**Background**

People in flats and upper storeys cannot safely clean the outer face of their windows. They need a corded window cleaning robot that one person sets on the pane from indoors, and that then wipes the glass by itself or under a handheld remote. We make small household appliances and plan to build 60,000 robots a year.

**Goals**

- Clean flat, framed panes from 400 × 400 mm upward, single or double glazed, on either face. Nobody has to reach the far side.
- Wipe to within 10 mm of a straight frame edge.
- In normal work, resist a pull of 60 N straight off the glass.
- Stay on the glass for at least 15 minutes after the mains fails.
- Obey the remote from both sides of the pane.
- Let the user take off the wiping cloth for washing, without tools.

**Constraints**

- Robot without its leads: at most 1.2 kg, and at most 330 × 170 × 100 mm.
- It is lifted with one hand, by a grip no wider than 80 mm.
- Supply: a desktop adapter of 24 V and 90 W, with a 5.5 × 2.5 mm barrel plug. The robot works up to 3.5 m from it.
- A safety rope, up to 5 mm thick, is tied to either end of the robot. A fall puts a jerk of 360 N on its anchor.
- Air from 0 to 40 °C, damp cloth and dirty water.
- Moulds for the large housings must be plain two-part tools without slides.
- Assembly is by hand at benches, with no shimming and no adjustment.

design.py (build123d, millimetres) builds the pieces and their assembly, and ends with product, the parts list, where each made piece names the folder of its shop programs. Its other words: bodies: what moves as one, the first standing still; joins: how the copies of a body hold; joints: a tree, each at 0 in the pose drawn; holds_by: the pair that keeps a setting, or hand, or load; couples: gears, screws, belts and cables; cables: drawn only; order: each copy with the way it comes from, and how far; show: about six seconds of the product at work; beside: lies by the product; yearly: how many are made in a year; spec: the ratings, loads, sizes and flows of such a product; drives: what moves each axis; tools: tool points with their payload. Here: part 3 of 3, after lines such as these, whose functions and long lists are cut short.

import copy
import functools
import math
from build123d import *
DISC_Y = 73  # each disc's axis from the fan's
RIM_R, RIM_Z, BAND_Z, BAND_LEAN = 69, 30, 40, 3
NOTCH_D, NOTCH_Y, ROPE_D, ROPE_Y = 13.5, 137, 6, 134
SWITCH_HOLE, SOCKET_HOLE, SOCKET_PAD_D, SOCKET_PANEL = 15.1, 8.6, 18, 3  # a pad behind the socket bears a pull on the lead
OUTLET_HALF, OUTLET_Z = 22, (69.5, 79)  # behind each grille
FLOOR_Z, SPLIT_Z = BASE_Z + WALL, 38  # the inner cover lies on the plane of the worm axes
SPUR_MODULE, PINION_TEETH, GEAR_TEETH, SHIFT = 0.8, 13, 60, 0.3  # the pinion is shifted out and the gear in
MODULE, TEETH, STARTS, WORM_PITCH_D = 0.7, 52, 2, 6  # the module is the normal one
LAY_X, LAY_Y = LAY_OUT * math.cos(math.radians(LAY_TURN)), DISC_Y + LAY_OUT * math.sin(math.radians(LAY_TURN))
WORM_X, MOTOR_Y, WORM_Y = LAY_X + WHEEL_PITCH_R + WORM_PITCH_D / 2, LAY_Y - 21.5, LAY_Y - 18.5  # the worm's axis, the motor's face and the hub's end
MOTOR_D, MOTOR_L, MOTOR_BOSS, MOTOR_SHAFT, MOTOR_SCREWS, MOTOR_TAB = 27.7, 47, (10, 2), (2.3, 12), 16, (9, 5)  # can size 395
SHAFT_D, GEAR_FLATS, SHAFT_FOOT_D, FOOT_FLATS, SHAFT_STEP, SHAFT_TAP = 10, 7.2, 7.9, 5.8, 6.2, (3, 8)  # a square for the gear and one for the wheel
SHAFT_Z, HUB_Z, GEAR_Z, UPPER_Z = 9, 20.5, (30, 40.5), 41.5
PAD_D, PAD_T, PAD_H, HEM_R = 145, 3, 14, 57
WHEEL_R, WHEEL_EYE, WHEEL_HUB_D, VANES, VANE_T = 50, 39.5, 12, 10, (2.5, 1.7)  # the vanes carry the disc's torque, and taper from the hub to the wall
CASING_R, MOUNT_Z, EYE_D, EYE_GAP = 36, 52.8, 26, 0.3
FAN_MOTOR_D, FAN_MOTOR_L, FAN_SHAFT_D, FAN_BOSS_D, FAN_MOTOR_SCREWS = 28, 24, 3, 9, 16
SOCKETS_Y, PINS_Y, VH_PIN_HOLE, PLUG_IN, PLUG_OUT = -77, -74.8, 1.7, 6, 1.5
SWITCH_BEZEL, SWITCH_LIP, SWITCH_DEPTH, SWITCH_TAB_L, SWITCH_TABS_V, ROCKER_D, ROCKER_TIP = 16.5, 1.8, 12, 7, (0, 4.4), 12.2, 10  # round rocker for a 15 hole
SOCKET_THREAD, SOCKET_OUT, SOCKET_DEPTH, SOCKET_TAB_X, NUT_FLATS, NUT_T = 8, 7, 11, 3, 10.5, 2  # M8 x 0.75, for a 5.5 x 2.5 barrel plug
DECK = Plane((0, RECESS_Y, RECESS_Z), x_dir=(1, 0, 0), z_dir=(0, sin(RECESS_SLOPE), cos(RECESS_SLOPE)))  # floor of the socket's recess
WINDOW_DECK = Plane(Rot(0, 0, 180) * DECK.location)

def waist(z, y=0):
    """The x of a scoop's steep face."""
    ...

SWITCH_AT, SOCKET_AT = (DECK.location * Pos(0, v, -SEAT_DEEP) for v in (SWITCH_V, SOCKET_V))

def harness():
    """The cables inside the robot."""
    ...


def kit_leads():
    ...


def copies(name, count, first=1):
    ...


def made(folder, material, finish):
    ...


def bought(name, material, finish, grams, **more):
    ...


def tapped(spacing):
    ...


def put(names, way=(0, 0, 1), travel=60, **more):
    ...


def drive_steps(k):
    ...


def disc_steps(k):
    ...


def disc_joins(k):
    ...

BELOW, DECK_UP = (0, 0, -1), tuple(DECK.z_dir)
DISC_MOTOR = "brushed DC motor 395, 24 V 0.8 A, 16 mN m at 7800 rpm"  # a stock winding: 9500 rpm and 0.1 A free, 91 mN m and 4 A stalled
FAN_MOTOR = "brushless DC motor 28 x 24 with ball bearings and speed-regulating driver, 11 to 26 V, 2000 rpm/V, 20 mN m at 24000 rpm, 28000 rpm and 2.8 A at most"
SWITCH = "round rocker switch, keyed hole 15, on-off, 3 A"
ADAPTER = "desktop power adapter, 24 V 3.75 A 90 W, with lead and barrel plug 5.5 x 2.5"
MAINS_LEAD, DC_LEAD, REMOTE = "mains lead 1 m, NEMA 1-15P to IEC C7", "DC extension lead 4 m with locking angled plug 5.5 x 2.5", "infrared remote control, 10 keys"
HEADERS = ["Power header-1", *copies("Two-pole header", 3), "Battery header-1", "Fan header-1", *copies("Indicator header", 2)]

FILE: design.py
PLUGS = [name.replace("header", "plug") for name in HEADERS]
SHELL_PLUGS = ["Power plug-1", "Two-pole plug-2", "Indicator plug-1"]
KIT = [["Adapter-1"], ["Adapter plug-1", "Adapter barrel-1"], ["Mains plug-1", *copies("Mains blade", 2)], ["Mains connector-1"], ["Angled plug-1", "Locking barrel-1"], ["Coupler-1", "Coupler sleeve-1"], ["Remote case-1", "Remote keypad-1"]]
DISC_RPM, DISC_TORQUE, DISC_PEAK, FAN_RPM, SUCTION_BAR = 70, 1.2, 1.75, 28000, 0.028
ROPE_NEWTONS = 360  # the jerk of a fall by the safety rope's whole length
ROBOT_GRAMS = 1020

product = {
    "name": "Twin-disc window cleaning robot",
    "yearly": 60000,
    "pieces": {
        "Top shell": made("top_shell", "ABS", "white plastic"),
        "Grille": made("grille", "ABS", "black plastic"),
        "Strip": made("strip", "PC", "black plastic"),
        "Badge": made("badge", "acrylic", "black plastic"),
        "Window": made("window", "PC", "black plastic"),
        "Base": made("base", "ABS", "black plastic"),
        "Inner cover": made("inner_cover", "ABS", "dark grey plastic"),
        "Duct gasket": made("duct_gasket", "foam", "black foam"),
        "Fan gasket": made("fan_gasket", "foam", "black foam"),
        "Battery tape": made("battery_tape", "foam", "black foam"),
        "Lamp lens": made("lamp_lens", "PC", "clear"),
        "Motor plate": made("motor_plate", "galvanised steel DX51D", "zinc steel"),
        "Worm": made("worm", "brass C360", "brass"),
        "Worm wheel": made("worm_wheel", "acetal (POM)", "white plastic"),
        "Output gear": made("output_gear", "PA6", "#e6dfc8 plastic"),
        "Output shaft": {**made("output_shaft", "stainless steel 303", "stainless steel"), "threads": [{"male": False, "d": SHAFT_TAP[0], "pitch": 0.5, "from": [0, 0, SHAFT_Z], "to": [0, 0, SHAFT_Z + SHAFT_TAP[1]]}]},
        "Running seal": made("running_seal", "rubber NBR", "black rubber"),
        "Vaned wheel": made("vaned_wheel", "acetal (POM)", "black plastic"),
        "Pad ring": made("pad_ring", "ABS", "black plastic"),
        "Pad": made("pad", "fabric", "#a9a7a8 fabric"),
        "Fan mount": made("fan_mount", "PA6-GF30", "black plastic"),
        "Impeller bush": made("impeller_bush", "aluminium 6061-T6", "aluminium"),
        "Impeller": made("impeller", "PA6-GF30", "light grey plastic"),
        "Impeller shroud": made("impeller_shroud", "PA6-GF30", "light grey plastic"),
        "Outlet hood": made("outlet_hood", "ABS", "black plastic"),
        "Main board": made("main_board", "FR4", "green plastic"),
        "Indicator board": made("indicator_board", "FR4", "green plastic"),
        "Disc motor": bought(DISC_MOTOR, "steel", "zinc steel", 98, threads=tapped(MOTOR_SCREWS)),
        "Disc motor shaft": bought(DISC_MOTOR, "steel", "steel", 2),
        "Fan motor": bought(FAN_MOTOR, "steel", "zinc steel", 72, threads=tapped(FAN_MOTOR_SCREWS)),
        "Fan rotor": bought(FAN_MOTOR, "steel", "steel", 2),
        "Lower bearing inner": {"bought": "BEARING 688"}, "Lower bearing outer": {"bought": "BEARING 688"},  # the 2RS kind, whose lips hold the vacuum; seals are not drawn
        "Upper bearing inner": {"bought": "BEARING 685"}, "Upper bearing outer": {"bought": "BEARING 685"},
        "Worm bearing inner": {"bought": "BEARING 623"}, "Worm bearing outer": {"bought": "BEARING 623"},
        "Case screw": {"bought": "TAPPING 2.9x9.5"}, "Fan screw": {"bought": "TAPPING 2.9x13"}, "Indicator screw": {"bought": "TAPPING 2.2x6.5"},
        "Motor screw": {"bought": "ISO7045 M2.5x4"}, "Fan motor screw": {"bought": "ISO7045 M2.5x5"}, "Worm clip": {"bought": "DIN6799 1.9"}, "Wheel pin": {"bought": "ISO2338 3x26"},
        "Wheel screw": {"bought": "ISO7045 M3x8", "finish": "stainless steel"},  # it lies in the damp of the pad
        "Switch": bought(SWITCH, "PA6", "black plastic", 2.5),
        "Rocker": bought(SWITCH, "PC", "black plastic", 0.6),
        "DC socket": bought("DC barrel socket 5.5 x 2.5, threaded M8 x 0.75 with two flats, 24 V 5 A", "brass", "chrome", 4, threads=[{"male": True, "d": SOCKET_THREAD, "pitch": 0.75, "from": [0, 0, -SOCKET_PANEL], "to": [0, 0, SOCKET_OUT]}]),
        "Socket nut": bought("panel nut M8 x 0.75", "brass", "chrome", 0.8, threads=[{"male": False, "d": SOCKET_THREAD, "pitch": 0.75, "from": [0, 0, 0], "to": [0, 0, NUT_T]}]),
        "Battery": bought("lithium polymer battery pack 4S, 14.8 V 500 mAh, with 3 A protection and balancing board and thermistor", "lithium polymer", "blue plastic", 55),
        "Power header": bought("JST S2P-VH header, 10 A", "PA6", "white plastic", 0.8), "Power plug": bought("JST VHR-2N plug, 10 A", "PA6", "white plastic", 0.6),
        "Two-pole header": bought("JST S2B-XH-A header, 3 A", "PA6", "white plastic", 0.3), "Two-pole plug": bought("JST XHP-2 plug, 3 A", "PA6", "white plastic", 0.2),
        "Battery header": bought("JST S3B-XH-A header, 3 A", "PA6", "white plastic", 0.4), "Battery plug": bought("JST XHP-3 plug, 3 A", "PA6", "white plastic", 0.3),
        "Fan header": bought("JST S4B-XH-A header, 3 A", "PA6", "white plastic", 0.5), "Fan plug": bought("JST XHP-4 plug, 3 A", "PA6", "white plastic", 0.4),
        "Indicator header": bought("JST B6B-PH-K header, 2 A", "PA6", "white plastic", 0.4), "Indicator plug": bought("JST PHR-6 plug, 2 A", "PA6", "white plastic", 0.3),
        "Pressure sensor": bought("gauge pressure sensor, -10 to 0 kPa, 3.3 V, side port", "PPS", "black plastic", 0.8),
        "Adapter": bought(ADAPTER, "PC", "#232428 plastic", 280), "Adapter plug": bought(ADAPTER, "PVC", "black rubber", 3), "Adapter barrel": bought(ADAPTER, "brass", "chrome", 1.5),
        "Mains plug": bought(MAINS_LEAD, "PVC", "black rubber", 12), "Mains blade": bought(MAINS_LEAD, "brass", "chrome", 1.5), "Mains connector": bought(MAINS_LEAD, "PVC", "black rubber", 7),
        "Angled plug": bought(DC_LEAD, "PVC", "black rubber", 4), "Locking barrel": bought(DC_LEAD, "brass", "chrome", 6), "Coupler": bought(DC_LEAD, "PVC", "black rubber", 5), "Coupler sleeve": bought(DC_LEAD, "brass", "chrome", 1),
        "Remote case": bought(REMOTE, "ABS", "white plastic", 46), "Remote keypad": bought(REMOTE, "silicone", "black rubber", 6),
    },
    "bodies": {
        "chassis": ["Base-1"],
        **{f"disc {side}": [f"{name}-{k}" for name in ("Output shaft", "Output gear", "Lower bearing inner", "Upper bearing inner", "Vaned wheel", "Wheel screw", "Pad ring", "Pad")] for k, side in enumerate("AB", 1)},
        **{f"worm {side}": [f"{name}-{k}" for name in ("Worm", "Disc motor shaft", "Worm bearing inner", "Worm clip")] for k, side in enumerate("AB", 1)},
        **{f"wheel {side}": [f"Worm wheel-{k}"] for k, side in enumerate("AB", 1)},
        "fan": ["Fan rotor-1", "Impeller bush-1", "Impeller-1", "Impeller shroud-1"],
        "rocker": ["Rocker-1"],
    },
    "joins": [
        *disc_joins(1), *disc_joins(2),
        ["Badge-1", "Top shell-1", "glue"], ["Window-1", "Top shell-1", "glue"], ["Strip-1", "Top shell-1", "glue"], ["Switch-1", "Top shell-1", "snap"], ["Lamp lens-1", "Base-1", "glue"],
        ["Duct gasket-1", "Base-1", "glue"], ["Fan gasket-1", "Fan mount-1", "glue"], ["Battery tape-1", "Base-1", "glue"], ["Battery-1", "Battery tape-1", "glue"],  # adhesive backs
        ["Impeller bush-1", "Fan rotor-1", "press"], ["Impeller-1", "Impeller bush-1", "overmould"],
        ["Impeller shroud-1", "Impeller-1", "weld"],  # ultrasonic; the blades are drawn as welded, without their energy directors
        *([name, "Main board-1", "solder"] for name in (*HEADERS, "Pressure sensor-1")),
        *([plug, header, "press"] for plug, header in zip(PLUGS, HEADERS)),  # sprung contacts and a latch hold each plug
    ],
    "joints": [
        *({"name": f"disc {side}", "type": "hinge", "on": "chassis", "moves": f"disc {side}", "at": [0, s * DISC_Y, FLOOR_Z], "axis": [0, 0, 1]} for side, s in (("A", 1), ("B", -1))),
        *({"name": f"worm {side}", "type": "hinge", "on": "chassis", "moves": f"worm {side}", "at": [s * WORM_X, s * LAY_Y, SPLIT_Z], "axis": [0, s, 0]} for side, s in (("A", 1), ("B", -1))),
        *({"name": f"wheel {side}", "type": "hinge", "on": "chassis", "moves": f"wheel {side}", "at": [s * LAY_X, s * LAY_Y, SPLIT_Z], "axis": [0, 0, 1]} for side, s in (("A", 1), ("B", -1))),
        {"name": "fan", "type": "hinge", "on": "chassis", "moves": "fan", "at": [0, 0, MOUNT_Z], "axis": [0, 0, 1]},
        {"name": "power switch", "type": "hinge", "on": "chassis", "moves": "rocker", "at": list(SWITCH_AT.position), "axis": [1, 0, 0], "range": [0, 2 * ROCKER_TIP], "holds_by": ["Rocker-1", "Switch-1"]},
    ],

    "couples": [
        *({"follows": f"wheel {side}", "drive": f"disc {side}", "ratio": -GEAR_TEETH / PINION_TEETH, "between": [f"Worm wheel-{k}", f"Output gear-{k}"]} for k, side in enumerate("AB", 1)),
        *({"follows": f"worm {side}", "drive": f"wheel {side}", "ratio": -TEETH / STARTS, "between": [f"Worm-{k}", f"Worm wheel-{k}"]} for k, side in enumerate("AB", 1)),
    ],
    "drives": [
        # 120 to 1 at 0.63, greased: 16 mN m give the rated torque, and the H-bridge's limit of 1.1 A the peak. The disc makes 79 rpm free.
        # Wiping takes 1.1 N m (pad 1.02, seal 0.07), 0.73 A and 66 rpm, for half of the time; the motor then loses 3.3 W on average and warms by about 40 K
        *({"joint": f"disc {side}", "by": [f"Disc motor-{k}", f"Disc motor shaft-{k}"], "rated": DISC_TORQUE, "peak": DISC_PEAK, "speed": 6 * DISC_RPM, "brake": False} for k, side in enumerate("AB", 1)),
        # At 24000 rpm the impeller takes 11 mN m and leaves 2.8 kPa under the pads at 3 litres a second, which holds the robot with 70 N. At top speed, with the inlets shut, it makes 5.6 kPa
        # The motor gives its rated torque up to 24000 rpm, for when air leaks in under the pads, and its peak up to 19000 rpm
        {"joint": "fan", "by": ["Fan motor-1", "Fan rotor-1"], "rated": 0.02, "peak": 0.025, "speed": 6 * FAN_RPM, "brake": False},
    ],
    "tools": [{"on": f"Pad-{k}", "at": [0, s * DISC_Y, 0], "payload_kg": 0} for k, s in ((1, 1), (2, -1))],
    # Rails, all on the main board:
    #   24 V, 3.75 A: adapter, DC socket, "supply" lead, 5 A fuse. Through a diode it feeds the power rail: 1.5 A for the fan at work, up to 2 x 1.1 A for the discs, and 0.02 A for the logic.
    #   Against a leak the fan takes up to 2.8 A. The controller tells this by the fan's speed and the vacuum, and then holds the discs to 0.9 A together (one wipes, one holds) or stops them.
    #   Charger, 16.7 V, 0.25 A: on the 24 V rail, behind a resistor that damps the surge as the lead is plugged in. It charges between 0 and 40 C and ends by itself; the controller holds it off while the discs work.
    #   14.8 V, 1.5 A: battery, "battery" lead (plus, thermistor, minus), fuse, second diode. When the mains fail the discs stop, and the fan, which is wound for
    #   this voltage, is slowed to 19500 rpm: 19 W and 46 N of hold for 20 minutes. Its 2.8 A limit lies under the pack's 3 A.
    #   Switched rail, 24 V or 14.8 V: a power transistor, which the rocker turns on through the "switch" lead. It cuts all three drives.
    #   3.3 V, 50 mA: regulator on the switched rail or the adapter, for controller, gyro, pressure sensor, buzzer, lamps and infrared receivers.
    # Loads and sensors:
    #   Disc motors, 0.8 A and 1.1 A peak: a DRV8870 H-bridge each, with a shunt that the controller reads; leads "motor A" and "motor B".
    #   Fan, 1.5 A and 2.8 A peak: its own driver, on the switched rail; "fan" lead (plus, minus, speed command, speed pulse).
    #   Pressure sensor: analogue input; silicone tube from the duct. Gyro and accelerometer: on the board, I2C.
    #   Lamps and infrared receivers: a six-core flat cable to each indicator board. There are no brakes or encoders.
    "cables": [*harness(), *kit_leads()],
    "order": [
        {"put": ["Base-1"]},
        put(copies("Running seal", 2), BELOW, 10), put("Lamp lens-1", BELOW, 10),
        put("Indicator board-2"), put(copies("Indicator screw", 2, 3)),
        *drive_steps(1), *drive_steps(2),
        put("Battery tape-1"), put("Battery-1"), put("Duct gasket-1"), put("Inner cover-1"), put(copies("Case screw", 10)),
        {"group": "impeller", "steps": [{"put": ["Impeller bush-1"]}, put("Impeller-1", travel=15), put("Impeller shroud-1", BELOW, 15)]},  # the impeller is moulded round its bush, not slid on
        {"group": "fan", "steps": [{"put": ["Fan mount-1"]}, put(["Fan motor-1", "Fan rotor-1"], travel=25), put(copies("Fan motor screw", 2), BELOW, 20), put("Fan gasket-1", BELOW, 20), put("@impeller", BELOW, 20)]},
        put("@fan"), put("Outlet hood-1"), put(copies("Fan screw", 4)),  # the impeller is first balanced on its motor to G6.3, by cuts in its rim that are not drawn
        {"group": "board", "steps": [{"put": ["Main board-1"]}, put([*HEADERS, "Pressure sensor-1"], travel=10)]},
        put("@board"), put(copies("Case screw", 3, 11)), put([name for name in PLUGS[:6] if name not in SHELL_PLUGS], (0, 1, 0), PLUG_IN + 1), put("Indicator plug-2", travel=10),
        {"group": "shell", "steps": [
            {"put": ["Top shell-1"]}, put("Grille-1", (1, 0, 0), 50), put("Grille-2", (-1, 0, 0), 50),
            put("Badge-1", travel=10), put(["Window-1", "Strip-1"], WINDOW_DECK.z_dir, 30), put(["Switch-1", "Rocker-1"], DECK_UP, 40),
            put("DC socket-1", -DECK.z_dir, 50), put("Socket nut-1", DECK_UP, 30), put("Indicator board-1", BELOW, 40), put(copies("Indicator screw", 2), BELOW, 45)]},
        put(SHELL_PLUGS[:2], (0, 1, 0), PLUG_IN + 1), put(SHELL_PLUGS[2], travel=10),  # the shell is held above the base, on the slack of its leads
        put("@shell", travel=70), put(copies("Case screw", 6, 14), BELOW, 50),
        *disc_steps(1), *disc_steps(2),
        *(put(unit) for unit in KIT),
    ],
    "beside": [name for unit in KIT for name in unit],
    "show": [
        {"move": {"power switch": 2 * ROCKER_TIP}, "seconds": 0.4},
        {"move": {"fan": 1080}, "seconds": 0.8},
        {"move": {"fan": 4680, "disc A": -25, "disc B": -360}, "seconds": 1.2, "steady": True},
        {"move": {"fan": 8280, "disc A": 335, "disc B": -335}, "seconds": 1.2, "steady": True},
        {"move": {"fan": 11880, "disc A": 310, "disc B": -695}, "seconds": 1.2, "steady": True},
        {"move": {"fan": 15480, "disc A": 670, "disc B": -670}, "seconds": 1.2, "steady": True},
    ],
    "spec": {"grams": ROBOT_GRAMS, "volts": 24, "watts": 90,
             "loads": [*({"joint": f"disc {side}", "newton_metres": DISC_PEAK} for side in "AB"), {"on": "Base-1", "newtons": ROPE_NEWTONS, "way": [0, -1, 0], "at": [0, -ROPE_Y - ROPE_D / 2, RIM_Z - 4]}],
             "flows": [{"of": "air", "bar": SUCTION_BAR, "in": [0, s * (DISC_Y + WHEEL_EYE / 2), PAD_T + 2], "out": [s * waist(OUTLET_Z[0] + 4), 0, OUTLET_Z[0] + 3], "bore": 1.5} for s in (1, -1)]},
}
